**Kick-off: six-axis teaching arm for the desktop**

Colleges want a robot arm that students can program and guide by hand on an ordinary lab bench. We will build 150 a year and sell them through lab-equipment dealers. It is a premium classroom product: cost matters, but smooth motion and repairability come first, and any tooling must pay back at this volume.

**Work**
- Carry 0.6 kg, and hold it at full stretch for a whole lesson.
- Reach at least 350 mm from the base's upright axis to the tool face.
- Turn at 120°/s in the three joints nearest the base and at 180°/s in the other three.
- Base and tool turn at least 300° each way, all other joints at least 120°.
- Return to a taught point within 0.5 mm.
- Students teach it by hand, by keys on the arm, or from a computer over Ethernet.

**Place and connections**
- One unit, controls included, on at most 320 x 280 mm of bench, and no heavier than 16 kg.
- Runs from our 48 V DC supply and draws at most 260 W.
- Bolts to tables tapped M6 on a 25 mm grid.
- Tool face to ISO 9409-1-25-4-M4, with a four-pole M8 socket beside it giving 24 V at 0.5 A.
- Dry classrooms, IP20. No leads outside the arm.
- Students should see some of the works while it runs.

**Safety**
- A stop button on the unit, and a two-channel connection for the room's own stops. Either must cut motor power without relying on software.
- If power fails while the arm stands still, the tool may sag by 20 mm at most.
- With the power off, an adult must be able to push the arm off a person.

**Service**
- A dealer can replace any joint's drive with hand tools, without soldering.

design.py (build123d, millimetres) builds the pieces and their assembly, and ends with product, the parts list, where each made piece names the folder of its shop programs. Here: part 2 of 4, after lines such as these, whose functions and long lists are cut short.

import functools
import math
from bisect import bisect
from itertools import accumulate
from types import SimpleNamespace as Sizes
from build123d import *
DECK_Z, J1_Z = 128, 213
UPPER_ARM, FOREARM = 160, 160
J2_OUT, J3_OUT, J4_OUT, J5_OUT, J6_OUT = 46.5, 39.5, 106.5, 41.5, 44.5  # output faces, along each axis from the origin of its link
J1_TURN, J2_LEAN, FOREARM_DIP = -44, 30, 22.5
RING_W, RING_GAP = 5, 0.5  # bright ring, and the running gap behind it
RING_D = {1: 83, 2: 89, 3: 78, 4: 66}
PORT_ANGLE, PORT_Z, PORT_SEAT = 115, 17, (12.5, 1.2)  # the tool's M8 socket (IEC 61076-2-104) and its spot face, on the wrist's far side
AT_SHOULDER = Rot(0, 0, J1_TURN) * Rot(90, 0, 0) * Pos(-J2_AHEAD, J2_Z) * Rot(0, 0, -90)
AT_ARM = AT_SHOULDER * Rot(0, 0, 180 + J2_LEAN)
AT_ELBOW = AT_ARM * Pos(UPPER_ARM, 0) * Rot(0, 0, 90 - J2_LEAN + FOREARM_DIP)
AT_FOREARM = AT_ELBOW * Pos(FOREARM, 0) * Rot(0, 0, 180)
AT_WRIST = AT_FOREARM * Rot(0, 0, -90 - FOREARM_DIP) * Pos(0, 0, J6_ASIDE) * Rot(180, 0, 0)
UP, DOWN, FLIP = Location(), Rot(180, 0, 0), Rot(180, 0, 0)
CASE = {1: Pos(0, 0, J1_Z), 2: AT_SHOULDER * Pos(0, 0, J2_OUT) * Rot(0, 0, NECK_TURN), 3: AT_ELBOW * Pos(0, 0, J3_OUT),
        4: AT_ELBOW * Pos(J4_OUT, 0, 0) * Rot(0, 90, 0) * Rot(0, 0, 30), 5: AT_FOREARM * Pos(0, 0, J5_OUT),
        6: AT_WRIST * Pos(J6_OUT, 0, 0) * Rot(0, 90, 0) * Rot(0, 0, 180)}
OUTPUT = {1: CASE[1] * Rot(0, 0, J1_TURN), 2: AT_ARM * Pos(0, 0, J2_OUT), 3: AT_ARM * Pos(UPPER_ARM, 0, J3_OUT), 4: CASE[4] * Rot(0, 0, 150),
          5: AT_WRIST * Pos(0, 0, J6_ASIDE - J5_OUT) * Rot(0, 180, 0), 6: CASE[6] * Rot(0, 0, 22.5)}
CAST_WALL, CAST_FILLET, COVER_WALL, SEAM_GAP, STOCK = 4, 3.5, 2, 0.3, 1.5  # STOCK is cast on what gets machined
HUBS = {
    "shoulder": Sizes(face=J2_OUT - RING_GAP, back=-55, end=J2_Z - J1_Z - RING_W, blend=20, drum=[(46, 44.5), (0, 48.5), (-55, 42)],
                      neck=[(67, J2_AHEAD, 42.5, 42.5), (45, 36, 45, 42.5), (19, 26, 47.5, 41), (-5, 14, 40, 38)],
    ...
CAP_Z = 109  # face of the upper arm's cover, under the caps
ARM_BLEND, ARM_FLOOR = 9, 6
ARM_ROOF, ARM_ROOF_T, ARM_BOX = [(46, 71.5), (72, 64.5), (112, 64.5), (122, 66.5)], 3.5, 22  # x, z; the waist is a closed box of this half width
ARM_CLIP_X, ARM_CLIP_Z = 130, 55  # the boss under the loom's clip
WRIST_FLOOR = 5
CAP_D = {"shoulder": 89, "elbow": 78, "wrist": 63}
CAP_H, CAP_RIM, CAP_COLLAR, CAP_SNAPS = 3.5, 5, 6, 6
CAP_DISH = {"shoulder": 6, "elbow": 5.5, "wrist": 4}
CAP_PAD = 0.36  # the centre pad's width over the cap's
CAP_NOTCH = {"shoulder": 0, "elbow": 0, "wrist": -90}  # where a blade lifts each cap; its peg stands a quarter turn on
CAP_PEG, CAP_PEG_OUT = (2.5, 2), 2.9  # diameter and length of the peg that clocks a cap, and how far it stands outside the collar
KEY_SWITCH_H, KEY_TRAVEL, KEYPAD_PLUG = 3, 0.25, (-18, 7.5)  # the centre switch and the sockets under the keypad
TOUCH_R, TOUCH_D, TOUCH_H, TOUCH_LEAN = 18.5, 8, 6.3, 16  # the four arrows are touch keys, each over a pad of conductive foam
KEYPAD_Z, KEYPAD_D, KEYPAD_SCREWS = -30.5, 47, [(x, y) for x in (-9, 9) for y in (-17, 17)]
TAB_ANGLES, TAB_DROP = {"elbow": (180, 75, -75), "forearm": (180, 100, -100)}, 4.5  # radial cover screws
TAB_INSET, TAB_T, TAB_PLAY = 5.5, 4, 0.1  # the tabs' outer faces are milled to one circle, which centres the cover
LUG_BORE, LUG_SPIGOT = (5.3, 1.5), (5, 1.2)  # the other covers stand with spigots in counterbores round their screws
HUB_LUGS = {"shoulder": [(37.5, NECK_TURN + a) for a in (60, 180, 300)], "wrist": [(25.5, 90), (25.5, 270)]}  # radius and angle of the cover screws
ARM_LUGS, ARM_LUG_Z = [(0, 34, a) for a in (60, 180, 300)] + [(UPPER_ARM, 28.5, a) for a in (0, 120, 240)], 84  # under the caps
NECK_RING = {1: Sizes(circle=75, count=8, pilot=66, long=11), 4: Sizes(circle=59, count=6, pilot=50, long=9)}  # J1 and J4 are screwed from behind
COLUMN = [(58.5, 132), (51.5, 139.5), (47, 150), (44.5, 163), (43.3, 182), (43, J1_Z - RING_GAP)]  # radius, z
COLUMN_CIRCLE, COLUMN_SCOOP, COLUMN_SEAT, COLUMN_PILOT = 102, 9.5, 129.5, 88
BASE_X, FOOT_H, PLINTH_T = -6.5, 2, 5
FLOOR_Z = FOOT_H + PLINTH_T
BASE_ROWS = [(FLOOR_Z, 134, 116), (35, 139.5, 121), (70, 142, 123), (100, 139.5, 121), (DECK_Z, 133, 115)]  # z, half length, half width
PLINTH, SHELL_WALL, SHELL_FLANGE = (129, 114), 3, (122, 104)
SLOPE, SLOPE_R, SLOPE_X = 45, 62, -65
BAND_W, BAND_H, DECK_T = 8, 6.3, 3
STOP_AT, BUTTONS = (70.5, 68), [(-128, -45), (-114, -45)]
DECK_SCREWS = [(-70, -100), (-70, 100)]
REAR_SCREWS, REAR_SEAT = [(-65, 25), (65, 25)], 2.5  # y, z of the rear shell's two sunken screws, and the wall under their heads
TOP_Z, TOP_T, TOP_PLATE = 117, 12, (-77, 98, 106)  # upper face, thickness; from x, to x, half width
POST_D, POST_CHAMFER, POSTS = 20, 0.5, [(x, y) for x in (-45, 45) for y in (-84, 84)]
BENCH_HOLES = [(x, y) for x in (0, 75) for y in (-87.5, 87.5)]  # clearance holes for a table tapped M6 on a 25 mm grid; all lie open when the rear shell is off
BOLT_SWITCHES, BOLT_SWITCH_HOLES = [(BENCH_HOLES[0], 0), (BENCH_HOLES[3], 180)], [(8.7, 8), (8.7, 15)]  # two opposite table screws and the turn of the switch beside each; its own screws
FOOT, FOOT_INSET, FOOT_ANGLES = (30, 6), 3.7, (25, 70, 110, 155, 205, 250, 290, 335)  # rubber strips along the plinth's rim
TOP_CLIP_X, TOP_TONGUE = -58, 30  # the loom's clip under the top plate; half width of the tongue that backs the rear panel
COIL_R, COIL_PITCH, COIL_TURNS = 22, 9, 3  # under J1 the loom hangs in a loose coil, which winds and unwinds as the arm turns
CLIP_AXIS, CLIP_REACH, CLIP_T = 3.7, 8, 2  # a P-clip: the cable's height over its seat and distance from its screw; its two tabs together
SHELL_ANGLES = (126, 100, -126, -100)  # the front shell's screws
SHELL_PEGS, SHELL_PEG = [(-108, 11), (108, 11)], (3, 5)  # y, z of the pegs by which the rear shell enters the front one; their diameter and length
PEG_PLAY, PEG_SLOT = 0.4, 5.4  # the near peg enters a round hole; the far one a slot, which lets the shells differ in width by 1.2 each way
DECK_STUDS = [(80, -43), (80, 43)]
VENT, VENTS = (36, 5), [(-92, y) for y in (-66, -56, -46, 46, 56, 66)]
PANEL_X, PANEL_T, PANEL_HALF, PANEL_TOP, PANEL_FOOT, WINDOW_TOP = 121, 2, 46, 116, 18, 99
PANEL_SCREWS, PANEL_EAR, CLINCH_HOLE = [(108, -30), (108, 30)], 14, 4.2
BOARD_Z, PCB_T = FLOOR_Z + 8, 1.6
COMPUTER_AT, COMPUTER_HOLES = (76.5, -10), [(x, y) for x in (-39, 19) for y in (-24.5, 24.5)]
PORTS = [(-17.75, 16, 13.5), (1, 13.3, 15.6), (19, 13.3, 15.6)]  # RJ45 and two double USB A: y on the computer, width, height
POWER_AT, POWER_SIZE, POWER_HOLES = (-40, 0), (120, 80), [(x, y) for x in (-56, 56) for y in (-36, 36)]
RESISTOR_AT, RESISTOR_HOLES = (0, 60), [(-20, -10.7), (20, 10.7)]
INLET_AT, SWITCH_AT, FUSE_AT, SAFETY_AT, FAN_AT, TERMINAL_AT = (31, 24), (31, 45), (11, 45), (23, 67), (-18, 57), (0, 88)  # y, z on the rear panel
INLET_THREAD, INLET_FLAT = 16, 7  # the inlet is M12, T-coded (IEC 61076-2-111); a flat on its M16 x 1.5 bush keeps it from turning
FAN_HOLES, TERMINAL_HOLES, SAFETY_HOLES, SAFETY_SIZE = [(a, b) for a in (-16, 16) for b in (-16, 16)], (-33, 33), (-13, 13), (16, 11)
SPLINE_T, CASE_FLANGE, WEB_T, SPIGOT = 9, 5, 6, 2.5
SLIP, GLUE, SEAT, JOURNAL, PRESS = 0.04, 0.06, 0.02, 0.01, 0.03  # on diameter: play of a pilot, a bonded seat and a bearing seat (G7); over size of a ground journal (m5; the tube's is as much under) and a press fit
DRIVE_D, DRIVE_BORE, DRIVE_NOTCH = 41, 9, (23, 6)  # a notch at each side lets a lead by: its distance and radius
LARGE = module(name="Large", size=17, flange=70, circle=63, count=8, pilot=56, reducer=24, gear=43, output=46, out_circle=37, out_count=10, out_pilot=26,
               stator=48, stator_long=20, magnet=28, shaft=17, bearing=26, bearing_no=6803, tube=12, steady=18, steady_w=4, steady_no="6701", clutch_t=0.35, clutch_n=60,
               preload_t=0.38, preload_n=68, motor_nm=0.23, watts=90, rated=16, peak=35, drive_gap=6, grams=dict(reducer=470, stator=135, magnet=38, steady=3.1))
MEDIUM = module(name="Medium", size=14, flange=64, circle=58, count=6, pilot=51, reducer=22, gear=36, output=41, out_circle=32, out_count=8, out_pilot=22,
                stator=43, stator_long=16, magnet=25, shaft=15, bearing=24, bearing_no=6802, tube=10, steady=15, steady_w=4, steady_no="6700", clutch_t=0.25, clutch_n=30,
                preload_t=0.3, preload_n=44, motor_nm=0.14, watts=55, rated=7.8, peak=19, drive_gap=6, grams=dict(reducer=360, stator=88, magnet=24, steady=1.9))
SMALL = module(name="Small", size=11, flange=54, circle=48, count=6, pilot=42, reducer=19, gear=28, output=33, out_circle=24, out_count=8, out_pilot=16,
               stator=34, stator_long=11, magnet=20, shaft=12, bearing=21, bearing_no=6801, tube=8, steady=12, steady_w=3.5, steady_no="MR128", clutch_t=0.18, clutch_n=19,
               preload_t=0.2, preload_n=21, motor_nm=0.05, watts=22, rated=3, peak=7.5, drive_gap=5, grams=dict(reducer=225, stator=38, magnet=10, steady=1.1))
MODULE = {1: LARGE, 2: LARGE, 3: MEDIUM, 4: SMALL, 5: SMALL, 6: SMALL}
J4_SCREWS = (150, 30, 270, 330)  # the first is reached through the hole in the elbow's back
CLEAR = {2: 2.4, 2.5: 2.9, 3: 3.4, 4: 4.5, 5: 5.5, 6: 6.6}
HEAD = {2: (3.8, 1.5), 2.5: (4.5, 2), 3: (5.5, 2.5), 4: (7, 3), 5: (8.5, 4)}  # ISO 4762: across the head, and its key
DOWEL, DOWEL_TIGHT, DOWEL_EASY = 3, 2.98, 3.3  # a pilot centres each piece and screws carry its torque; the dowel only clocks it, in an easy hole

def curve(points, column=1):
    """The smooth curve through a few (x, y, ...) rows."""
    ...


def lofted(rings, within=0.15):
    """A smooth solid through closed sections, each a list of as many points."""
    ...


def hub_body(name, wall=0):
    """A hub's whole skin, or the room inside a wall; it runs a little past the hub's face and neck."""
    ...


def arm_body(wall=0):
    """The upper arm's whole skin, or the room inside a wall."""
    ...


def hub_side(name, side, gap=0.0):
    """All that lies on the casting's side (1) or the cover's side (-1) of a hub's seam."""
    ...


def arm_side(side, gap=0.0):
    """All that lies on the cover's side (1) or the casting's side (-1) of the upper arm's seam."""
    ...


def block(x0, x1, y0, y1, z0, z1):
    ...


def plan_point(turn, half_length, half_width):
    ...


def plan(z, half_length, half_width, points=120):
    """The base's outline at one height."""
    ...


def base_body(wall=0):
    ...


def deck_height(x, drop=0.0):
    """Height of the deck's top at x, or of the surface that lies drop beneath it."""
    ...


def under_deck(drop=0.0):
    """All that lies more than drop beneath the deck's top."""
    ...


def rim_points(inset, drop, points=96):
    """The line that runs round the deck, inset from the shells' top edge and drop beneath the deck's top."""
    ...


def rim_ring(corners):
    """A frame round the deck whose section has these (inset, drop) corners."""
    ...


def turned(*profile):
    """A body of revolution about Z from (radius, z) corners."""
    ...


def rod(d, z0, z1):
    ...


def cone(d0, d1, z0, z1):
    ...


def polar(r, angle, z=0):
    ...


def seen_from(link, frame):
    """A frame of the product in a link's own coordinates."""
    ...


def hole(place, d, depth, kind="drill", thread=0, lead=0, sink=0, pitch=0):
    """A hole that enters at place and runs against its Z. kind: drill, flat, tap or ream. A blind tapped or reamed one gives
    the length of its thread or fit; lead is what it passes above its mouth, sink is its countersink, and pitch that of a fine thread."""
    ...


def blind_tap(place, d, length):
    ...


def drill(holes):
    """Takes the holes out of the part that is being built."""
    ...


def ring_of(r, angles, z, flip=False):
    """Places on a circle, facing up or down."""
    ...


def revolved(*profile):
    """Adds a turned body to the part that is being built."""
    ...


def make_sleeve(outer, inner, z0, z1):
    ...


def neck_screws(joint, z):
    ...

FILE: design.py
# ================================================================ links
def seat_holes(joint, link):
    """In the web that carries a module: for its screws and its dowel."""
    m, frame = MODULE[joint], seen_from(link, CASE[joint])
    at = lambda angles: [frame * p for p in ring_of(m.circle / 2, angles, -m.web_at)]
    screws = [hole(p, CLEAR[3], WEB_T + STOCK) for p in at(J4_SCREWS if joint == 4 else m.rear_angles)] if joint in NECK_RING else [hole(p, 3, WEB_T + 0.01, "tap") for p in at(m.front_angles)]
    return screws + [hole(p, DOWEL_EASY, WEB_T + STOCK) for p in at([m.dowel_angle])]


def seat_cut(joint, link):
    """What is machined for a module: room for its flange, its pilot with a lead-in, and under the heads of screws from behind."""
    m = MODULE[joint]
    r, pilot, rear = m.flange / 2 + 0.5, m.pilot / 2, -m.web_at - WEB_T
    behind = [(pilot, rear), (r + 0.5, rear), (r + 0.5, rear - 4), (0, rear - 4)] if joint in NECK_RING else [(pilot, rear - 0.5), (0, rear - 0.5)]
    return seen_from(link, CASE[joint]) * turned((0, 6), (r, 6), (r, -m.web_at), (pilot + 0.5, -m.web_at), (pilot, -m.web_at - 0.5), *behind)


def cast_web(joint, link, r):
    m = MODULE[joint]
    rear, front, bore = -m.web_at - WEB_T - STOCK * (joint in NECK_RING), STOCK - m.web_at, m.pilot / 2 - STOCK
    return seen_from(link, CASE[joint]) * turned((bore, rear), (r, rear), (r, front), (bore, front))


def drum_web(name, bore, z0, z1, r):
    """A web across a hub's drum, which runs into its wall with fillets."""
    radius = curve(HUBS[name].drum)
    below, above = (radius(z) - CAST_WALL + 0.35 for z in (z0 - 2.5, min(z1 + 2.5, HUBS[name].face)))
    low, high = z0 - CAST_FILLET - 0.2, z1 + CAST_FILLET + 0.2
    with BuildPart(mode=Mode.PRIVATE) as web:
        with BuildSketch(Plane.XZ):
            Polygon((bore, z0), (below, z0), (below, low), (r, low), (r, high), (above, high), (above, z1), (bore, z1), align=None)
            fillet([vertices().sort_by_distance((*corner, 0))[0] for corner in ((below, z0), (above, z1))], CAST_FILLET)
        revolve(axis=Axis.Z)
    return web.part


def seat_web(name, joint, r):
    m = MODULE[joint]
    front = HUBS[name].face + RING_GAP - m.web_at
    return drum_web(name, m.pilot / 2 - STOCK, front - WEB_T, front + STOCK, r)


def neck_holes(joint, link):
    frame = seen_from(link, OUTPUT[joint])
    pin = ring_of(NECK_RING[joint].circle / 2, [0], RING_W, flip=True)[0]
    return [blind_tap(frame * p, 2.5, 6.3) for p in neck_screws(joint, RING_W)] + [hole(frame * pin, DOWEL_EASY, 4.5, "flat")]


def neck_cut(joint, link):
    r, deep = NECK_RING[joint].pilot / 2, RING_W + SPIGOT + 1
    return seen_from(link, OUTPUT[joint]) * turned((0, 0), (r + 0.5, 0), (r + 0.5, RING_W), (r, RING_W + 0.5), (r, deep), (0, deep))


def cast_neck(joint, link):
    n = NECK_RING[joint]
    bore = n.pilot / 2 - STOCK
    return seen_from(link, OUTPUT[joint]) * turned((bore, -3), (bore + 22, -3), (bore + 22, RING_W + n.long), (bore, RING_W + n.long))


def floor_holes(joint, link, z, thick):
    """In a floor that is screwed to an output, from its outer face. The wrist has no ring under it, and carries the dowel itself."""
    m, frame = MODULE[joint], seen_from(link, OUTPUT[joint])
    at = lambda angles: [frame * p for p in ring_of(m.out_circle / 2, angles, z, flip=True)]
    d, kind = (DOWEL_EASY, "drill") if joint in RING_D else (DOWEL_TIGHT, "ream")
    return [hole(p, CLEAR[3], thick + STOCK) for p in at(m.out_angles)] + [hole(p, d, thick + STOCK, kind) for p in at([0])]


def floor_seats(joint, link, z):
    """Spot faces under the heads of those screws."""
    m = MODULE[joint]
    return [hole(seen_from(link, OUTPUT[joint]) * p, 6, STOCK, "flat", lead=0.5) for p in ring_of(m.out_circle / 2, m.out_angles + [0] * (m is SMALL), z + STOCK)]


def floor_cut(joint, link, z, deep):
    r = MODULE[joint].out_pilot / 2
    return seen_from(link, OUTPUT[joint]) * turned((0, z - 1), (r + 0.5, z - 1), (r + 0.5, z), (r, z + 0.5), (r, z + deep), (0, z + deep))


def tab_radius(name):
    return HUBS[name].drum[1][1] - TAB_INSET


def tab_places(name):
    """Where the radial screws of a cover enter the tabs, facing out."""
    return [Rot(0, 0, angle) * Pos(tab_radius(name), 0, HUBS[name].seam.level - TAB_DROP) * Rot(0, 90, 0) for angle in TAB_ANGLES[name]]


def sectors(name, wide, *profile):
    """At each tab, so wide a piece of a ring whose corners count from the tabs' circle and the seam."""
    ring = turned(*((tab_radius(name) + r, HUBS[name].seam.level + z) for r, z in profile))
    return [Rot(0, 0, angle) * (ring & block(0, 60, -wide / 2, wide / 2, -60, 60)) for angle in TAB_ANGLES[name]]


def tabs(name, stock=0):
    """Each hangs on the wall by a root, and reaches past the seam."""
    return sectors(name, 7, (-TAB_T, 8), (TAB_INSET - 2, 8), (TAB_INSET - 2, -stock), (stock, -stock), (stock, -2 * TAB_DROP), (-TAB_T, -2 * TAB_DROP))


def lug(r, angle, z0, z1, rib_to, x=0):
    """A drafted pillar from z0 for a cover screw, and the rib that ties it to the wall."""
    place = Pos(x, 0) * Rot(0, 0, angle) * Pos(r, 0)
    return place * cone(9.5, 8, z0, z1), place * block(0, 14, -2, 2, *sorted((z0, rib_to)))


def wall_boss(r, angle, z0, z1):
    """A drafted boss for a cover screw that runs into the wall."""
    place = Pos(*polar(r, angle, z1)) * Rot(0, 0, angle)
    outline = Wire([Edge.make_three_point_arc((0, 3.8), (-3.8, 0), (0, -3.8)), *Wire.make_polygon([(0, -3.8), (16, -3.8), (16, 3.8), (0, 3.8)], close=False).edges()])
    return place * Solid.extrude_taper(Face(outline), (0, 0, z0 - z1), -1.5)


def lug_places(name):
    """The milled faces on which a cover is screwed down, facing it."""
    if name in TAB_ANGLES:
        return tab_places(name)
    if name == "arm":
        return [Pos(x, 0) * Pos(*polar(r, a, ARM_LUG_Z)) for x, r, a in ARM_LUGS]
    return [Pos(*polar(r, a, HUBS[name].seam.level)) * FLIP for r, a in HUB_LUGS[name]]


def lug_holes(name):
    if name in TAB_ANGLES:
        return [hole(p, 2, TAB_T + 0.1, "tap") for p in lug_places(name)]
    return [h for p in lug_places(name) for h in (hole(p, *LUG_BORE, "flat"), blind_tap(p, 2.5, 8))]


@functools.cache
def hub_insides(name):
    """What is cast into a hub: metal that the walls bound, and metal that stands free of them or beyond the seam."""
    h = HUBS[name]
    bosses = lambda root: [wall_boss(r, a, root, h.seam.level - STOCK) for r, a in HUB_LUGS[name]]
    if name == "shoulder":
        return [seat_web(name, 2, 47.5), cast_neck(1, AT_SHOULDER), *bosses(J2_OUT - LARGE.web_at - 1)], []
    if name == "elbow":
        behind_j4 = block(MEDIUM.flange / 2 + 2, 60, -DRIVE_D / 2 - 2, DRIVE_D / 2 + 2, -20, 40)
        return [seat_web(name, 3, 41.5).cut(behind_j4), cast_web(4, AT_ELBOW, 40)], tabs(name)
    if name == "forearm":
        return [seat_web(name, 5, 34.5), cast_neck(4, AT_FOREARM)], tabs(name)
    floor = h.face - WRIST_FLOOR - STOCK
    return ([drum_web(name, SMALL.out_pilot / 2 - STOCK, floor, 45, 45), cast_web(6, AT_WRIST, 45) & block(0, 50, -50, 50, 0, 50), *bosses(floor + 1)],
            [cast_web(6, AT_WRIST, SMALL.flange / 2 + 0.3)])


@functools.cache
def hub_room(name):
    return hub_body(name, CAST_WALL).cut(*hub_insides(name)[0])


def cast_hub(name):
    """Adds a hub's casting, cut to its face and the end of its neck, to the part that is being built."""
    h = HUBS[name]
    add(hub_body(name))
    add(hub_room(name), mode=Mode.SUBTRACT)
    add(block(-100, h.end, -100, 100, -100, h.face), mode=Mode.INTERSECT)
    add(hub_side(name, -1), mode=Mode.SUBTRACT)
    for free in hub_insides(name)[1]:
        add(free)


def make_shoulder():
    with BuildPart() as shoulder:
        cast_hub("shoulder")
        add([seat_cut(2, AT_SHOULDER), neck_cut(1, AT_SHOULDER)], mode=Mode.SUBTRACT)
        drill(seat_holes(2, AT_SHOULDER) + neck_holes(1, AT_SHOULDER) + lug_holes("shoulder"))
    return shoulder.part


def access_hole():
    """In the elbow's back, in line with one of J4's screws."""
    return hole(Pos(-44, 0, SMALL.circle / 2) * Rot(0, -90, 0), 5.8, 9)


def make_elbow():
    with BuildPart() as elbow:
        cast_hub("elbow")
        add([seat_cut(3, AT_ELBOW), seat_cut(4, AT_ELBOW)], mode=Mode.SUBTRACT)
        drill(seat_holes(3, AT_ELBOW) + seat_holes(4, AT_ELBOW) + lug_holes("elbow") + [access_hole()])
    return elbow.part


def make_forearm():
    with BuildPart() as forearm:
        cast_hub("forearm")
        add([seat_cut(5, AT_FOREARM), neck_cut(4, AT_FOREARM)], mode=Mode.SUBTRACT)
        drill(seat_holes(5, AT_FOREARM) + neck_holes(4, AT_FOREARM) + lug_holes("forearm"))
    return forearm.part


def port_place():
    """The seat of the tool socket, facing out."""
    return Rot(0, 0, PORT_ANGLE) * Pos(round(curve(HUBS["wrist"].drum)(PORT_Z) - PORT_SEAT[1], 1), 0, PORT_Z) * Rot(0, 90, 0)


def port_holes():
    return [hole(port_place() * Pos(0, 0, PORT_SEAT[1]), *PORT_SEAT, "flat", lead=1), hole(port_place(), 8, CAST_WALL + 0.5, "tap", pitch=0.5)]


def make_wrist():
    with BuildPart() as wrist:
        cast_hub("wrist")
        add([seat_cut(6, AT_WRIST), floor_cut(5, AT_WRIST, 0, SPIGOT + 0.3)], mode=Mode.SUBTRACT)
        drill(seat_holes(6, AT_WRIST) + floor_holes(5, AT_WRIST, 0, WRIST_FLOOR) + floor_seats(5, AT_WRIST, WRIST_FLOOR) + lug_holes("wrist") + port_holes())
    return wrist.part


def arm_faces():
    """The upper arm's back is faced for its two rings: x, diameter and height of each cut."""
    return [(0, RING_D[2] + 4, J2_OUT + RING_W), (0, 124, J2_OUT + RING_GAP), (UPPER_ARM, 108, J3_OUT + RING_W)]


def arm_pillars(stock=0):
    return [lug(r, a, (J3_OUT if x else J2_OUT) + RING_W + ARM_FLOOR, ARM_LUG_Z + stock, 70, x) for x, r, a in ARM_LUGS]


@functools.cache
def arm_box():
    """Two ribs run from floor to floor, and a roof closes them over the waist. The loom passes through."""
    under = [(x, z - ARM_ROOF_T) for x, z in ARM_ROOF]
    with BuildPart(mode=Mode.PRIVATE) as box:
        with BuildSketch(Plane.XZ):
            Polygon((22, 55), (70, 51), (UPPER_ARM - 18, 49), (UPPER_ARM - 18, 51), *ARM_ROOF[::-1], (22, 58), align=None)
        extrude(amount=ARM_BOX, both=True)
        with BuildSketch(Plane.XZ):
            Polygon((0, 40), (UPPER_ARM, 40), (UPPER_ARM, 80), (under[-1][0], 80), *under[::-1], (under[0][0], 80), (0, 80), align=None)
        extrude(amount=ARM_BOX - CAST_WALL, both=True, mode=Mode.SUBTRACT)
    return box.part


@functools.cache
def arm_room():
    floors = [Pos(x, 0) * rod(d, 0, out + RING_W + ARM_FLOOR + STOCK) for x, d, out in ((0, 100, J2_OUT), (UPPER_ARM, 96, J3_OUT))]
    seat = block(ARM_CLIP_X - 4, ARM_CLIP_X + 4, -4, CLIP_REACH + 4, 0, ARM_CLIP_Z)
    return arm_body(CAST_WALL).cut(*floors, seat, *(rib for _, rib in arm_pillars()))


def arm_clip_hole():
    return blind_tap(Pos(ARM_CLIP_X, CLIP_REACH, ARM_CLIP_Z), 3, 5)


def make_upper_arm():
    with BuildPart() as arm:
        add(arm_body())
        add(arm_room(), mode=Mode.SUBTRACT)
        add(arm_side(1), mode=Mode.SUBTRACT)
        add([arm_box(), *(pillar for pillar, _ in arm_pillars())])
        for x, d, z in arm_faces():
            add(Pos(x, 0) * rod(d, 0, z), mode=Mode.SUBTRACT)
        for joint in (2, 3):
            add(floor_cut(joint, AT_ARM, RING_W, ARM_FLOOR + 2), mode=Mode.SUBTRACT)
            drill(floor_holes(joint, AT_ARM, RING_W, ARM_FLOOR) + floor_seats(joint, AT_ARM, RING_W + ARM_FLOOR))
        drill(lug_holes("arm") + [arm_clip_hole()])
    return arm.part


def column_screws(z):
    return ring_of(COLUMN_CIRCLE / 2, (45, 135, 225, 315), z)


def column_holes():
    return [hole(p, CLEAR[5], COLUMN_SEAT - TOP_Z) for p in column_screws(COLUMN_SEAT)] + [hole(p, COLUMN_SCOOP, 1, "flat", lead=25) for p in column_screws(COLUMN_SEAT + 1)]


def column_bore():
    """Inside, from the top down: turned seats for J1, and the cored room below them."""
    m = LARGE
    r, pilot, web, foot = m.flange / 2 + 2.5, m.pilot / 2, J1_Z - m.web_at, TOP_Z - SPIGOT
    return [(r + 0.5, COLUMN[-1][1]), (r, COLUMN[-1][1] - 0.5), (r, web), (pilot + 0.5, web), (pilot, web - 0.5), (pilot, web - WEB_T), (r, web - WEB_T), (r, web - WEB_T - 3), (40, foot)]


def make_column():
    foot, pilot, rim_r = TOP_Z - SPIGOT, COLUMN_PILOT / 2, COLUMN[0][0]
    with BuildPart() as column:
        with BuildSketch(Plane.XZ):
            with BuildLine():
                Spline(*COLUMN)
                Polyline(COLUMN[-1], *column_bore(), (pilot - 0.5, foot), (pilot, foot + 0.5), (pilot, TOP_Z), (rim_r, TOP_Z), COLUMN[0])
            make_face()
        revolve(axis=Axis.Z)
        drill(seat_holes(1, Location()) + column_holes())
    return column.part


# ================================================================ covers and caps
CAP_AT = {"shoulder": Pos(0, 0, CAP_Z) * Rot(0, 0, 90), "elbow": Pos(UPPER_ARM, 0, CAP_Z) * Rot(0, 0, 90),
          "wrist": Pos(0, 0, HUBS["wrist"].back) * Rot(180, 0, 0)}  # each in its link's frame


def cover_shell(name, thick_end, inserts=()):
    """Adds the part of a hub's skin that lies beyond its seam to the part that is being built."""
    h = HUBS[name]
    add(hub_body(name))
    add(hub_body(name, COVER_WALL).cut(block(-100, 100, -100, 100, -100, h.back + thick_end), *inserts), mode=Mode.SUBTRACT)
    add(block(-100, h.end, -100, 100, h.back, 50), mode=Mode.INTERSECT)
    add(hub_side(name, 1, -SEAM_GAP), mode=Mode.SUBTRACT)


def cover_screws(name):
    """Where the heads bear."""
    return [p * Pos(0, 0, 2 + TAB_PLAY if name in TAB_ANGLES else 3) for p in lug_places(name)]


def cover_feet(name):
    """Each boss of a cover ends in a face that lands on the casting, and a spigot that enters it."""
    return [p * turned((0, 1), (3.6, 1), (3.6, 0), (LUG_SPIGOT[0] / 2, 0), (LUG_SPIGOT[0] / 2, 0.3 - LUG_SPIGOT[1]), (LUG_SPIGOT[0] / 2 - 0.3, -LUG_SPIGOT[1]), (0, -LUG_SPIGOT[1]))
            for p in lug_places(name)]


def cover_holes(name, reach):
    d = 2 if name in TAB_ANGLES else 2.5
    return [h for p in cover_screws(name) for h in (hole(p, CLEAR[d], 4.5), hole(p * Pos(0, 0, 1), 5.4, 1, "flat", lead=reach))]


def peg_hole(name, place):
    """In a cover's face, for the peg of a cap that lies at this place."""
    return hole(place * Rot(0, 0, CAP_NOTCH[name]) * Pos(0, CAP_D[name] / 2 - CAP_RIM + CAP_PEG_OUT), CAP_PEG[0] + 0.3, CAP_PEG[1] + 0.5, "flat")


def make_hub_cover(name):
    h = HUBS[name]
    with BuildPart() as cover:
        if name in TAB_ANGLES:
            cover_shell(name, COVER_WALL, sectors(name, 8, (TAB_PLAY, -1), (TAB_PLAY + 1, 0.5), (10, 0.5), (10, -2 * TAB_DROP), (TAB_PLAY, -2 * TAB_DROP)))
        else:
            cover_shell(name, COVER_WALL, [Pos(*polar(r, a)) * rod(8.4, h.back, 0) for r, a in HUB_LUGS[name]])
            add(cover_feet(name))
        drill(cover_holes(name, 5 if name in TAB_ANGLES else 50))
        r = h.drum[-1][1] - CAP_RIM
        add(turned((0, h.back + 0.8), (r - 4, h.back + 0.8), (r, h.back - 0.1), (0, h.back - 0.1)), mode=Mode.SUBTRACT)  # shallow dish
    return cover.part


def make_wrist_cover():
    h = HUBS["wrist"]
    bosses = [Pos(*polar(r, a)) * rod(7.6, h.back, 2) for r, a in HUB_LUGS["wrist"]]
    with BuildPart() as cover:
        cover_shell("wrist", CAP_COLLAR, bosses)
        add(cover_feet("wrist"))
        add([Pos(x, y) * rod(6.4, KEYPAD_Z, KEYPAD_Z + 5.5) for x, y in KEYPAD_SCREWS])
        add([Pos(x, y) * Rot(0, 0, math.degrees(math.atan2(y, x))) * block(0, 32.4 - math.hypot(x, y), -2, 2, KEYPAD_Z + 1.5, KEYPAD_Z + 5.5) for x, y in KEYPAD_SCREWS])
        add(rod(CAP_D["wrist"] - 2 * CAP_RIM, h.back - 1, KEYPAD_Z), mode=Mode.SUBTRACT)
        drill(cover_holes("wrist", 40) + [hole(Pos(x, y, KEYPAD_Z) * Rot(180, 0, 0), 3 + GLUE, 5.5) for x, y in KEYPAD_SCREWS] + [peg_hole("wrist", CAP_AT["wrist"])])
    return cover.part


ARM_COVER_TURN = Rot(0, 0, 90 - J2_LEAN)  # the cover is drawn leaning as in use, which is how it fits the printer


def make_arm_cover():
    ends = [(0, "shoulder"), (UPPER_ARM, "elbow")]
    with BuildPart() as cover:
        add(arm_body())
        add(arm_body(COVER_WALL).cut(block(-100, 260, -100, 100, CAP_Z - CAP_COLLAR, 200)), mode=Mode.SUBTRACT)
        add(block(-100, 260, -100, 100, CAP_Z, 200), mode=Mode.SUBTRACT)
        add(arm_side(-1, -SEAM_GAP), mode=Mode.SUBTRACT)
        add([Pos(x, 0) * rod(CAP_D[name] - 2 * CAP_RIM, CAP_Z - CAP_COLLAR - 1, CAP_Z + 1) for x, name in ends], mode=Mode.SUBTRACT)
        for x, r, a in ARM_LUGS:
            with Locations(Pos(x, 0) * Rot(0, 0, a) * Pos(r, 0)):
                add(rod(8.4, ARM_LUG_Z, CAP_Z - 2).fuse(block(0, 7, -3, 3, CAP_Z - CAP_COLLAR + 0.5, CAP_Z - 2.5)))
        add(cover_feet("arm"))
        drill(cover_holes("arm", 25) + [peg_hole(name, CAP_AT[name]) for _, name in ends])
    with BuildPart() as turned_cover:
        add(ARM_COVER_TURN * cover.part)
    return turned_cover.part


def pad_outline(half, full, z, points=72):
    """Between a circle (full = 2) and a square."""
    turns = [2 * math.pi * k / points for k in range(points)]
    return [polar(half * (abs(math.cos(t)) ** full + abs(math.sin(t)) ** full) ** (-1 / full), math.degrees(t), z) for t in turns]


def dish(name, share):
    """Radius and height of a cap's face, from its rim (0) to its centre pad (1)."""
    r = CAP_D[name] / 2
    return r - 2 + (CAP_PAD * r + 1.5 - r + 2) * share, CAP_H - CAP_DISH[name] * (0.25 * share + 0.75 * share ** 3)


def pad_prism(half, z0, z1):
    return Solid.extrude(Face(Wire([Edge.make_spline(pad_outline(half, 3.5, z0), periodic=True)])), (0, 0, z1 - z0))


def dish_room(name):
    shares = [k / 12 for k in range(-1, 13)]
    return lofted([pad_outline(dish(name, s)[0] - 1.5, 2 + 1.5 * max(s, 0) ** 3, dish(name, s)[1] + 2 * min(s, 0) ** 2 * 40) for s in shares], 0.02)


def dished_cap(name):
    """Adds a cap with its snap arms to the part that is being built. Their barbs have a 20 degree lead-in, and let go over a 45 degree ramp."""
    r, floor = CAP_D[name] / 2, CAP_H - CAP_DISH[name]
    lip = r - CAP_RIM
    revolved((0, -8), (r, -8), (r, CAP_H), (0, CAP_H))
    fillet(edges().filter_by(GeomType.CIRCLE).sort_by(Axis.Z)[-1], 1.8)
    add(dish_room(name), mode=Mode.SUBTRACT)
    under = [(dish(name, s)[0], dish(name, s)[1] - 1.9) for s in (0.2, 0.4, 0.6, 0.8, 0.92)]
    add(turned((r + 1, -9), (r + 1, 0), (lip + 1, 0), (lip + 1, 1.2), *under, (under[-1][0] - 3, floor - 1.7), (0, floor - 1.7), (0, -9)), mode=Mode.SUBTRACT)
    barb = -CAP_COLLAR - 0.65
    corners = (lip - 1.7, 1.8), (lip - 0.2, 1.8), (lip - 0.2, barb + 0.8), (lip + 0.6, barb), (lip - 0.2, barb - 2.2), (lip - 1.2, barb - 2.2)
    finger = Face(Wire.make_polygon([(x, 0, z) for x, z in corners]))
    add([Rot(0, 0, 360 * k / CAP_SNAPS - 10) * Solid.revolve(finger, 20, Axis.Z) for k in range(CAP_SNAPS)])
    with Locations(Rot(0, 0, CAP_NOTCH[name])):
        add(Pos(0, lip + CAP_PEG_OUT) * rod(CAP_PEG[0], -CAP_PEG[1], 0.5))
        add(block(r - 2.5, r + 1, -3, 3, -1, 0.8), mode=Mode.SUBTRACT)


def make_cap(name):
    floor = CAP_H - CAP_DISH[name]
    with BuildPart() as cap:
        dished_cap(name)
        add(pad_prism(CAP_PAD * CAP_D[name] / 2 - 1.5, floor - 0.5, floor + 0.6))
    return cap.part


KEY_FLOOR, KEY_HALF, KEY_STEM = CAP_H - CAP_DISH["wrist"], CAP_PAD * CAP_D["wrist"] / 2 - 1.5, 2
KEY_TIP = HUBS["wrist"].back - KEYPAD_Z + PCB_T + KEY_SWITCH_H  # the top of the switch, under the cap


def make_keypad():
    """Four seams along the diagonals part the touch keys, each marked by an arrow."""
    r = CAP_D["wrist"] / 2
    seams = [Rot(0, 0, 45 + 90 * k) * block(KEY_HALF, r - CAP_RIM, -0.25, 0.25, -5, 5) & Pos(0, 0, -0.5) * dish_room("wrist") for k in range(4)]
    arrow = Solid.extrude(Face(Wire.make_polygon([(22.5, 0, 2.5), (20, 2.6, 2), (20, -2.6, 2)])), (0, 0, 4))
    with BuildPart() as pad:
        dished_cap("wrist")
        add(pad_prism(KEY_HALF + 0.4, -5, 5), mode=Mode.SUBTRACT)
        add([*seams, *(Rot(0, 0, 90 * k) * arrow for k in range(4))], mode=Mode.SUBTRACT)
    return pad.part


def make_centre_key():
    """A cap on the switch's stem. Its flange keeps it behind the keypad; pushed too far or at a corner, it lands on four legs."""
    flange = KEY_FLOOR - 2.1
    with BuildPart() as key:
        add(pad_prism(KEY_HALF, flange, KEY_FLOOR + 0.6))
        add(pad_prism(KEY_HALF + 1.4, flange - 1, flange))
        add(rod(5, KEY_TIP - 1.3, flange))
        with PolarLocations(KEY_HALF - 0.5, 4, start_angle=45):
            add(rod(2.5, KEY_TIP - KEY_SWITCH_H + KEY_TRAVEL + 0.3, flange))
        add(rod(KEY_STEM + GLUE, KEY_TIP - 2, KEY_TIP), mode=Mode.SUBTRACT)
    return key.part


def make_touch_pad():
    """Drawn as the dished keypad squeezes it: by about 20% of its free height of 8."""
    with BuildPart() as pad:
        add(rod(TOUCH_D, 0, 2 * TOUCH_H))
        split(bisect_by=Plane(Pos(0, 0, TOUCH_H) * Rot(0, -TOUCH_LEAN, 0)), keep=Keep.BOTTOM)
    return pad.part


def make_key_switch():
    with BuildPart() as switch:
        Box(5.2, 5.2, 1.3, align=(Align.CENTER, Align.CENTER, Align.MIN))
        add([rod(3.6, 0.6 - KEY_TRAVEL, 1), rod(KEY_STEM + 0.4, 0.9, 2)], mode=Mode.SUBTRACT)
    return switch.part


def make_key_stem():
    with BuildPart() as stem:
        revolved((0, 0.6), (1.6, 0.6), (1.6, 1), (KEY_STEM / 2, 1), (KEY_STEM / 2, KEY_SWITCH_H), (0, KEY_SWITCH_H))
    return stem.part

# ================================================================ base
def shell_screws():
    return [plan_point(math.radians(a), *SHELL_FLANGE) for a in SHELL_ANGLES]

def plan_prism(half_length, half_width, z0, z1):
    return Solid.extrude(Face(Wire([Edge.make_spline(plan(z0, half_length, half_width), periodic=True)])), (0, 0, z1 - z0))


def make_shell(half):
    """The front or the rear half of the base's skin. The front one has a lip that reaches into the other.
    The rear one is screwed on from behind, so it comes off while the robot is bolted down."""
    rear = half == "rear"
    x0, x1 = (BASE_X + SEAM_GAP / 2, 200) if rear else (-200, BASE_X - SEAM_GAP / 2)
    flange = block(-200, 200, -200, 200, 0, FLOOR_Z + SHELL_WALL).cut(plan_prism(*SHELL_FLANGE, -1, 20))
    collar = [block(PANEL_X + SEAM_GAP, 200, -PANEL_HALF, PANEL_HALF, 0, WINDOW_TOP + 3)] if rear else []
    bosses = [on_panel(*at) * rod(11, 0, 15) for at in REAR_SCREWS if rear]
    seam, (peg, long) = x0 if rear else x1, SHELL_PEG
    pegs, boss = [Pos(seam, y, z) * Rot(0, -90 if rear else 90, 0) for y, z in SHELL_PEGS], 3.5 if rear else PEG_SLOT / 2 + 2
    with BuildPart() as shell:
        add(base_body())
        add(base_body(SHELL_WALL).cut(flange, *collar, *bosses), mode=Mode.SUBTRACT)
        add(under_deck(BAND_H + 0.1), mode=Mode.INTERSECT)
        add(block(x0, x1, -200, 200, FLOOR_Z, 200), mode=Mode.INTERSECT)
        add([block(*sorted((seam, seam + (8 if rear else -8))), y - boss, y + boss, FLOOR_Z + 1, z + 3.5) for y, z in SHELL_PEGS])
        if rear:
            add([p * turned((0, 0), (peg / 2, 0), (peg / 2, long - 0.6), (peg / 2 - 0.6, long), (0, long)) for p in pegs])
            drill([h for at in REAR_SCREWS for h in (hole(on_panel(*at) * Pos(0, 0, REAR_SEAT), CLEAR[3], REAR_SEAT + 1),
                                                     hole(on_panel(*at) * Pos(0, 0, REAR_SEAT + 1), 6.2, 1, "flat", lead=10))])
            add([block(100, PANEL_X + SEAM_GAP, -PANEL_HALF - 1, PANEL_HALF + 1, 0, 20), block(100, 200, 3 - PANEL_HALF, PANEL_HALF - 3, FLOOR_Z + 5, WINDOW_TOP)], mode=Mode.SUBTRACT)
        else:
            add([Pos(x, y) * rod(9, FLOOR_Z, FLOOR_Z + 9) for x, y in shell_screws()])
            drill([hole(Pos(x, y, FLOOR_Z) * FLIP, 4 + GLUE, 9) for x, y in shell_screws()] + [hole(pegs[0], peg + PEG_PLAY, 8.5)])
            with BuildSketch(Plane(pegs[1])):
                SlotOverall(PEG_SLOT, peg + PEG_PLAY, rotation=90)
            extrude(amount=-8.5, mode=Mode.SUBTRACT)
            wide = curve(BASE_ROWS, 2)
            heights = range(FLOOR_Z + 5, 113, 10)
            for side in (-1, 1):
                strip = lambda out: Face(Wire.make_polygon([(0, side * (wide(z) - out), z) for z in heights] + [(0, side * (wide(z) - 5), z) for z in heights[::-1]]))
                add([Pos(BASE_X - 6, 0) * Solid.extrude(strip(2), (5, 0, 0)), Pos(BASE_X - 1, 0) * Solid.extrude(strip(SHELL_WALL + 0.3), (5, 0, 0))])
    return shell.part


def make_band():
    """Sits on the shells with a lip inside them, and has a ledge for the deck."""
    with BuildPart() as band:
        add(rim_ring([(0.2, BAND_H), (0.2, BAND_H - 0.6), (BAND_W - 0.6, 0), (BAND_W, 0), (BAND_W, DECK_T + 0.05), (BAND_W + 2.5, DECK_T + 0.05),
                      (BAND_W + 2.5, BAND_H + 2), (SHELL_WALL + 1.2, BAND_H + 2), (SHELL_WALL + 1.2, BAND_H)]))
    return band.part


def button_places():
    return [Pos(x, y, deck_height(x)) * Rot(0, -SLOPE, 0) for x, y in BUTTONS]


def make_deck():
    edge = Edge.make_spline([(x, y, 0) for x, y, _ in rim_points(BAND_W + SEAM_GAP, 0)], periodic=True)
    foot = 2 * COLUMN[0][0] + 0.6
    with BuildPart() as deck:
        add(under_deck().cut(under_deck(DECK_T)))
        add(Solid.extrude(Face(Wire([edge])), (0, 0, 200)), mode=Mode.INTERSECT)
        add([rod(foot + 5, TOP_Z, DECK_Z - 1), Pos(*STOP_AT) * make_sleeve(41, 36, TOP_Z, DECK_Z - 1)])  # rests on the top plate
        add([Pos(x, y) * rod(9, TOP_Z, DECK_Z - 1) for x, y in DECK_SCREWS + DECK_STUDS])
        drill([hole(Pos(0, 0, DECK_Z), foot, 12), hole(Pos(*STOP_AT, DECK_Z), 16.2, DECK_T), *(hole(p, 12.2, DECK_T + 0.1) for p in button_places()),
               *(hole(Pos(x, y, DECK_Z), CLEAR[3], 12) for x, y in DECK_SCREWS), *(hole(Pos(x, y, DECK_Z), 6.2, 1.2, "flat") for x, y in DECK_SCREWS),
               *(hole(Pos(x, y, TOP_Z) * Rot(180, 0, 0), 4, 8) for x, y in DECK_STUDS)])
    return deck.part


def board_posts(at, holes):
    return [(at[0] + x, at[1] + y) for x, y in holes]


def bolt_switch_places():
    """On the plinth, each about the axis of its table screw."""
    return [Pos(*at, FLOOR_Z) * Rot(0, 0, turn) for at, turn in BOLT_SWITCHES]


def plinth_holes():
    """All from below."""
    below = lambda spots: [Pos(x, y, FOOT_H) * Rot(180, 0, 0) for x, y in spots]
    tapped = [(2.5, board_posts(COMPUTER_AT, COMPUTER_HOLES) + board_posts(POWER_AT, POWER_HOLES)), (3, PANEL_SCREWS + board_posts(RESISTOR_AT, RESISTOR_HOLES))]
    return [*(hole(p, CLEAR[5], PLINTH_T, sink=11.2) for p in below(POSTS)), *(hole(p, CLEAR[3], PLINTH_T, sink=6.7) for p in below(shell_screws())),
            *(hole(p, d, PLINTH_T, "tap") for d, spots in tapped for p in below(spots)), *(hole(p, CLEAR[6], PLINTH_T) for p in below(BENCH_HOLES)),
            *(hole(p * Pos(x, y, -PLINTH_T) * FLIP, 3, PLINTH_T, "tap") for p in bolt_switch_places() for x, y in BOLT_SWITCH_HOLES)]


def plinth_sketch():
    with BuildSketch(mode=Mode.PRIVATE) as plate:
        with BuildLine():
            corners = [p[:2] for p in plan(0, *PLINTH, 64)]
            for k in range(0, 64, 2):
                ThreePointArc(corners[k], corners[k + 1], corners[(k + 2) % 64])
        make_face()
        with Locations(*VENTS):
            SlotOverall(*VENT, mode=Mode.SUBTRACT)
        with Locations(*DECK_STUDS):  # a driver reaches the deck's rear screws through these
            Circle(5, mode=Mode.SUBTRACT)
    return plate.sketch


def make_plinth():
    sketch = Pos(0, 0, FOOT_H) * plinth_sketch()
    with BuildPart() as plinth:
        extrude(sketch, PLINTH_T, dir=(0, 0, 1))
        drill(plinth_holes())
    return plinth.part


def top_holes():
    above = lambda spots: [Pos(x, y, TOP_Z) for x, y in spots]
    return [*(hole(p, CLEAR[5], TOP_T, sink=11.2) for p in above(POSTS)), *(hole(p, 5, TOP_T, "tap") for p in column_screws(TOP_Z)),
            *(hole(p, 3, TOP_T, "tap") for p in above(DECK_SCREWS + [(TOP_CLIP_X, -COIL_R - CLIP_REACH)])), *(hole(p, CLEAR[3], TOP_T) for p in above(DECK_STUDS))]


def top_sketch():
    x0, x1, half = TOP_PLATE
    with BuildSketch(mode=Mode.PRIVATE) as plate:
        with Locations(((x0 + x1) / 2, 0)):
            Rectangle(x1 - x0, 2 * half)
        fillet(plate.vertices().group_by(Axis.X)[-1], 30)
        fillet(plate.vertices().group_by(Axis.X)[0], 6)
        with Locations((PANEL_X - PANEL_T - 0.2, 0)):
            Rectangle(40, 2 * TOP_TONGUE, align=(Align.MAX, Align.CENTER))
        Circle(COLUMN_PILOT / 2 + 0.15, mode=Mode.SUBTRACT)
        with Locations(STOP_AT):
            Circle(14, mode=Mode.SUBTRACT)
    return plate.sketch


def make_top_plate():
    sketch = Pos(0, 0, TOP_Z - TOP_T) * top_sketch()
    with BuildPart() as plate:
        extrude(sketch, TOP_T, dir=(0, 0, 1))
        drill(top_holes())
    return plate.part


POST_LONG = TOP_Z - TOP_T - FLOOR_Z


def post_holes():
    return [blind_tap(Pos(0, 0, POST_LONG), 5, 13), blind_tap(Rot(180, 0, 0), 5, 13)]


def make_post():
    with BuildPart() as post:
        Cylinder(POST_D / 2, POST_LONG, align=(Align.CENTER, Align.CENTER, Align.MIN))
        chamfer(post.edges().filter_by(GeomType.CIRCLE), POST_CHAMFER)
        drill(post_holes())
    return post.part


def on_panel(y, z):
    """A place on the outer face of the rear panel: X along the product's Y, Y up, Z out."""
    return Location(Plane.YZ.offset(PANEL_X)) * Pos(y, z)


def panel_cutouts():
    """In the panel's upright face, as (y, z)."""
    with BuildSketch(mode=Mode.PRIVATE) as cuts:
        for y, wide, high in PORTS:
            with Locations((COMPUTER_AT[1] + y, BOARD_Z + PCB_T + high / 2)):
                Rectangle(wide + 1, high + 1)
        with Locations(INLET_AT):
            Circle(INLET_THREAD / 2 + 0.1)
            with Locations((0, INLET_FLAT + 0.1)):
                Rectangle(INLET_THREAD, 2, align=(Align.CENTER, Align.MIN), mode=Mode.SUBTRACT)
        with Locations(FUSE_AT):
            Circle(6.1)
        with Locations(SAFETY_AT):
            Rectangle(SAFETY_SIZE[0] + 0.6, SAFETY_SIZE[1] + 0.6)
            with Locations(*[(y, 0) for y in SAFETY_HOLES]):
                Circle(CLEAR[3] / 2)
        with Locations(*REAR_SCREWS):
            Circle(CLINCH_HOLE / 2)
        with Locations(SWITCH_AT):
            Rectangle(19.2, 12.9)
        with Locations(TERMINAL_AT):
            Rectangle(58.6, 12.6)
            with Locations(*[(y, 0) for y in TERMINAL_HOLES]):
                Circle(CLEAR[3] / 2)
        with Locations(FAN_AT):
            with Locations(*FAN_HOLES):
                Circle(CLEAR[3] / 2)
            for z, long in ((-15, 20), (-10, 30), (-5, 36), (0, 38), (5, 36), (10, 30), (15, 20)):
                with Locations((0, z)):
                    SlotOverall(long, 3)
    return cuts.sketch


def panel_ears():
    """They reach out behind the rear shell's screws."""
    with BuildSketch(mode=Mode.PRIVATE) as ears:
        SlotCenterPoint((0, REAR_SCREWS[1][1]), REAR_SCREWS[1], PANEL_EAR)
    return ears.sketch


def make_rear_panel():
    cuts, ears = (Plane.YZ.offset(PANEL_X) * sketch for sketch in (panel_cutouts(), panel_ears()))
    inner = PANEL_X - PANEL_T
    with BuildPart() as panel:
        with BuildSketch(Plane.XZ):
            Polygon((PANEL_X - PANEL_FOOT, FLOOR_Z), (PANEL_X, FLOOR_Z), (PANEL_X, PANEL_TOP), (inner, PANEL_TOP), (inner, FLOOR_Z + PANEL_T),
                    (PANEL_X - PANEL_FOOT, FLOOR_Z + PANEL_T), align=None)
            fillet(vertices().sort_by_distance((PANEL_X, FLOOR_Z, 0))[0], 2 * PANEL_T)
            fillet(vertices().sort_by_distance((inner, FLOOR_Z + PANEL_T, 0))[0], PANEL_T)
        extrude(amount=PANEL_HALF, both=True)
        extrude(ears, PANEL_T, dir=(-1, 0, 0))
        extrude(cuts, PANEL_T, dir=(-1, 0, 0), mode=Mode.SUBTRACT)
        drill([hole(Pos(x, y, FLOOR_Z + PANEL_T), CLEAR[3], PANEL_T) for x, y in PANEL_SCREWS])
    return panel.part


def make_power_board():
    with BuildPart() as board:
        with BuildSketch():
            Rectangle(*POWER_SIZE)
            with Locations(*POWER_HOLES):
                Circle(1.35, mode=Mode.SUBTRACT)
        extrude(amount=PCB_T)
    return board.part


# ================================================================ bought parts
def hexagon(across, z0, z1):
    return Solid.extrude(Face(Wire.make_polygon([polar(across / math.sqrt(3), 60 * k, z0) for k in range(6)])), (0, 0, z1 - z0))


def make_screw(d, length, head="cap"):
    """ISO 4762 cap head, ISO 7380 button head or ISO 10642 countersunk head."""
    across, key = HEAD[d]
    shank = [(0, -length), (0.38 * d, -length), (d / 2, 0.12 * d - length)]
    top = {"cap": d, "button": 0.55 * d, "sunk": 0}[head]
    with BuildPart() as screw:
        if head == "cap":
            revolved(*shank, (d / 2, 0), (across / 2, 0), (across / 2, 0.9 * d), (across / 2 - 0.08 * d, d), (0, d))
        elif head == "button":
            revolved(*shank, (d / 2, 0), (0.95 * d, 0), (0.95 * d, 0.08 * d), (0.8 * d, 0.32 * d), (0.42 * d, top), (0, top))
        else:
            revolved(*shank, (d / 2, -0.615 * d), (1.115 * d, 0), (0, 0))
        add(hexagon(key if head == "cap" else 0.65 * d, top - (0.55 if head == "cap" else 0.35) * d, top), mode=Mode.SUBTRACT)
    return screw.part


def make_nut(d, across, high):
    with BuildPart() as nut:
        add(hexagon(across, 0, high))
        Cylinder(d / 2, 2 * high, mode=Mode.SUBTRACT)
    return nut.part


def make_dowel(length, d=DOWEL):
    with BuildPart() as pin:
        Cylinder(d / 2, length, align=(Align.CENTER, Align.CENTER, Align.MIN))
        chamfer(pin.edges().filter_by(GeomType.CIRCLE), d / 10)
    return pin.part


def pillar_depth(d, length):
    return min(2 * d + 0.2, length - 0.8)


def make_pillar(d, length):
    """Brass standoff, male below and female above."""
    with BuildPart() as pillar:
        add([hexagon(d + 1.5, 0, length), rod(d, -4, 0)])
        add(rod(d, length - pillar_depth(d, length), length), mode=Mode.SUBTRACT)
    return pillar.part


def make_set_screw():
    """ISO 4026 M2 x 3."""
    with BuildPart() as screw:
        revolved((0, -3), (0.75, -3), (1, -2.75), (1, 0), (0, 0))
        add(hexagon(0.9, -1.2, 0), mode=Mode.SUBTRACT)
    return screw.part


def make_foot():
    with BuildPart() as foot:
        Box(*FOOT, FOOT_H, align=(Align.CENTER, Align.CENTER, Align.MAX))
    return foot.part


def make_clinch_nut():
    with BuildPart() as nut:
        revolved((1.5, -0.9), (CLINCH_HOLE / 2, -0.9), (CLINCH_HOLE / 2, 0), (3.15, 0), (3.15, 1.5), (1.5, 1.5))
    return nut.part


def make_clip():
    """A P-clip round the loom, which runs along X."""
    with BuildPart() as clip:
        with BuildSketch(Plane.YZ):
            Rectangle(CLIP_REACH + 4, CLIP_T, align=Align.MIN)
            with Locations((0, CLIP_AXIS + 0.05)):
                Circle(CLIP_AXIS)
                Circle(CLIP_AXIS - 0.9, mode=Mode.SUBTRACT)
        extrude(amount=3.5, both=True)
        drill([hole(Pos(0, CLIP_REACH, CLIP_T), CLEAR[3], CLIP_T)])
    return clip.part


def make_stop_switch():
    with BuildPart() as switch:
        revolved((0, -36), (7.5, -36), (7.5, -14), (8, -14), (8, 0), (9, 0), (9, 9), (0, 9))
    return switch.part


def make_stop_button():
    with BuildPart() as button:
        with BuildSketch(Plane.XZ):
            with BuildLine():
                Polyline((15, 17.6), (15.5, 17), (15, 16), (12, 15.6), (12, 4.7), (9.05, 4.7), (9.05, 9), (0, 9), (0, 19.6))
                RadiusArc((0, 19.6), (15, 17.6), 58)
            make_face()
        revolve(axis=Axis.Z)
    return button.part


def make_stop_plate():
    with BuildPart() as plate:
        revolved((8.1, 0), (23, 0), (23, 3), (22.3, 3.7), (8.1, 3.7))
    return plate.part


def make_push_button():
    with BuildPart() as button:
        revolved((0, -20), (5, -20), (5, -10), (6, -10), (6, 0), (7.5, 0), (7.5, 1.4), (6.7, 2.2), (5, 2.2), (5, 1.6), (4.6, 1.6), (4.6, 2.4), (0, 2.6))
    return button.part


def make_fuse_holder():
    """Its cap unscrews with a coin, and brings the fuse out."""
    with BuildPart() as holder:
        revolved((0, -28), (5, -28), (5, -10), (6, -10), (6, 0), (7.5, 0), (7.5, 2), (5.5, 2), (5.5, 6), (0, 6))
        add(block(-6, 6, -0.7, 0.7, 4.5, 6), mode=Mode.SUBTRACT)
    return holder.part


def make_computer():
    with BuildPart() as computer:
        with BuildSketch():
            RectangleRounded(85, 56, 3)
            with Locations(*COMPUTER_HOLES):
                Circle(1.35, mode=Mode.SUBTRACT)
        extrude(amount=PCB_T)
        add([block(25, 45, y - wide / 2, y + wide / 2, PCB_T, PCB_T + high) for y, wide, high in PORTS])
        add([block(-35, 15, 22, 27, PCB_T, 10), block(-24, 4, -14, 14, PCB_T, 5), *(block(-24, 4, y, y + 1.5, 5, 14) for y in (-14, -8.7, -3.4, 1.9, 7.2, 12.5))])  # header, heat sink
    return computer.part


def make_resistor():
    with BuildPart() as resistor:
        add([block(-24.5, 24.5, -7.5, 7.5, 0, 15), *(block(x - 4.5, x + 4.5, -14.5 if y < 0 else 0, 0 if y < 0 else 14.5, 0, 2) for x, y in RESISTOR_HOLES)])
        add(Pos(0, 0, 8) * Rot(0, 90, 0) * rod(2.5, -33, 33))
        drill([hole(Pos(x, y, 2), CLEAR[3], 2) for x, y in RESISTOR_HOLES])
    return resistor.part


def make_thermal_switch():
    with BuildPart() as switch:
        Box(16, 7, 4, align=(Align.CENTER, Align.CENTER, Align.MIN))
    return switch.part


def make_bolt_switch():
    """It stands on its angle beside a table screw, whose head slides down the lever. The lever is drawn pressed"""
    with BuildPart() as switch:
        add([block(-2.9, 2.9, 7, 13.5, 0.5, 13.3), block(-1.8, 1.8, 5.5, 5.9, 1.5, 12), block(-1.8, 1.8, 5.7, 7.2, 11, 12), block(-1, 1, 13.3, 16, 5.5, 7.5)])
        add([block(2.8, 4.4, 5, 18, 0, 13.3), block(2.8, 12.5, 5, 18, 0, 1.5)])
        drill([hole(Pos(x, y, 1.5), CLEAR[3], 1.5) for x, y in BOLT_SWITCH_HOLES])
    return switch.part


def make_fan():
    """Frame, hub and blades are drawn as one"""
    with BuildPart() as fan:
        with BuildSketch():
            RectangleRounded(40, 40, 3)
            Circle(19, mode=Mode.SUBTRACT)
            Circle(9)
            with PolarLocations(14, 7):
                Rectangle(12, 1.2, rotation=20)
            with Locations(*FAN_HOLES):
                Circle(CLEAR[3] / 2, mode=Mode.SUBTRACT)
        extrude(amount=-10)
    return fan.part


def terminal_taps():
    return [hole(Pos(y, 0), 3, 5, "flat") for y in TERMINAL_HOLES]


def make_terminal():
    with BuildPart() as terminal:
        add([block(-37, 37, -7, 7, -5, 0), block(-29, 29, -6, 6, -14, 9)])
        drill(terminal_taps() + [hole(Pos(3.5 * k - 26.25, z, 9), 2.2, 6, "flat") for k in range(16) for z in (-2.8, 2.8)])
    return terminal.part


def safety_taps():
    return [hole(Pos(y, 0), 3, 5, "flat") for y in SAFETY_HOLES]


def make_safety_terminal():
    """Two poles for each channel of the stop circuit. It is drawn as one with its plug, which comes without bridges"""
    wide, high = (v / 2 for v in SAFETY_SIZE)
    poles = [3.81 * (k - 1.5) for k in range(4)]
    with BuildPart() as terminal:
        add([block(-17, 17, -high - 1, high + 1, -5, 0), block(-wide, wide, -high, high, -10, 11)])

        drill(safety_taps() + [hole(Pos(x, 2.5, 11), 2.4, 2, "flat") for x in poles])
    return terminal.part


def make_inlet():
    """It goes through the panel from inside. The lead's plug finds the key between its four pins, and is screwed onto the M12 nose."""
    r = INLET_THREAD / 2
    with BuildPart() as inlet:
        revolved((0, -10), (5.5, -10), (5.5, 0), (r, 0), (r, 6), (6, 6), (6, 15.5), (5.5, 16), (4.3, 16), (4.3, 7), (0, 7))
        add(block(-r, r, INLET_FLAT, r, 0, 6), mode=Mode.SUBTRACT)
        add([hexagon(18, -4, 0), block(-0.7, 0.7, 3.2, 4.6, 7, 15)])
        with PolarLocations(2.7, 4, start_angle=45):
            add(rod(1.5, 7, 13.5))
    return inlet.part


def make_rocker():
    with BuildPart() as rocker:
        add([block(-10.5, 10.5, -7.5, 7.5, 0, 2), block(-9.5, 9.5, -6.35, 6.35, -11, 0), block(-3.9, 3.9, -2.4, 2.4, -17, -11)])
        add(Solid.extrude(Face(Wire.make_polygon([(-8.3, -5, 2), (8.3, -5, 2), (8.3, -5, 5), (0, -5, 3), (-8.3, -5, 3)])), (0, 10, 0)))
        for side in (-1, 1):  # spring claws
            add(Solid.extrude(Face(Wire.make_polygon([(side * 9.5, -3, -PANEL_T - 0.05), (side * 10.1, -3, -PANEL_T - 0.05), (side * 9.5, -3, -6)])), (0, 6, 0)))
            add(block(*sorted((side * 7.8, side * 8.7)), -7, 7, -9, -0.5), mode=Mode.SUBTRACT)
    return rocker.part


# ================================================================ the copies, and how they go together
PLACES, BODIES, JOINS, BOUGHT, COUPLES, UNITS = {}, {"base": []}, [], {}, [], {}
CARRIER = {1: "base", 2: "shoulder", 3: "elbow", 4: "elbow", 5: "forearm", 6: "wrist"}  # the body that holds each motor
DRIVEN = {1: "shoulder", 2: "upper arm", 3: "upper arm", 4: "forearm", 5: "wrist", 6: "tool"}
AXES = {1: "J1 turn", 2: "J2 shoulder", 3: "J3 elbow", 4: "J4 forearm roll", 5: "J5 wrist bend", 6: "J6 tool roll"}


def put(name, place, body="base"):
    """Places one more copy of a piece, and gives its name."""
    PLACES.setdefault(name, []).append(place)
    BODIES.setdefault(body, []).append(copy := f"{name}-{len(PLACES[name])}")
    return copy


def join(how, holder, *held):
    JOINS.extend([copy, holder, how] for copy in held)


def facing(frame, sign=1):
    return [round(sign * v, 6) for v in Plane(frame).z_dir]


def spot(frame, *at):
    return [round(v, 3) for v in (frame * Pos(*at)).position]


def step(copies, frame, travel, sign=1):
    """The copies come in from the way that the frame's Z faces."""
    return {"put": [copies] if isinstance(copies, str) else copies, "from": facing(frame, sign), "travel": travel}


def screws(d, length, frame, places, body="base", travel=40, head="cap"):
    """Places a set of screws, and gives the step that drives them."""
    name = {"cap": "Screw", "button": "Button screw", "sunk": "Sunk screw"}[head] + f" M{d}x{length}"
    BOUGHT[name] = {"bought": {"cap": "ISO4762", "button": "ISO7380", "sunk": "ISO10642"}[head] + f" M{d}x{length}"}
    return step([put(name, frame * p, body) for p in places], frame * places[0], travel)
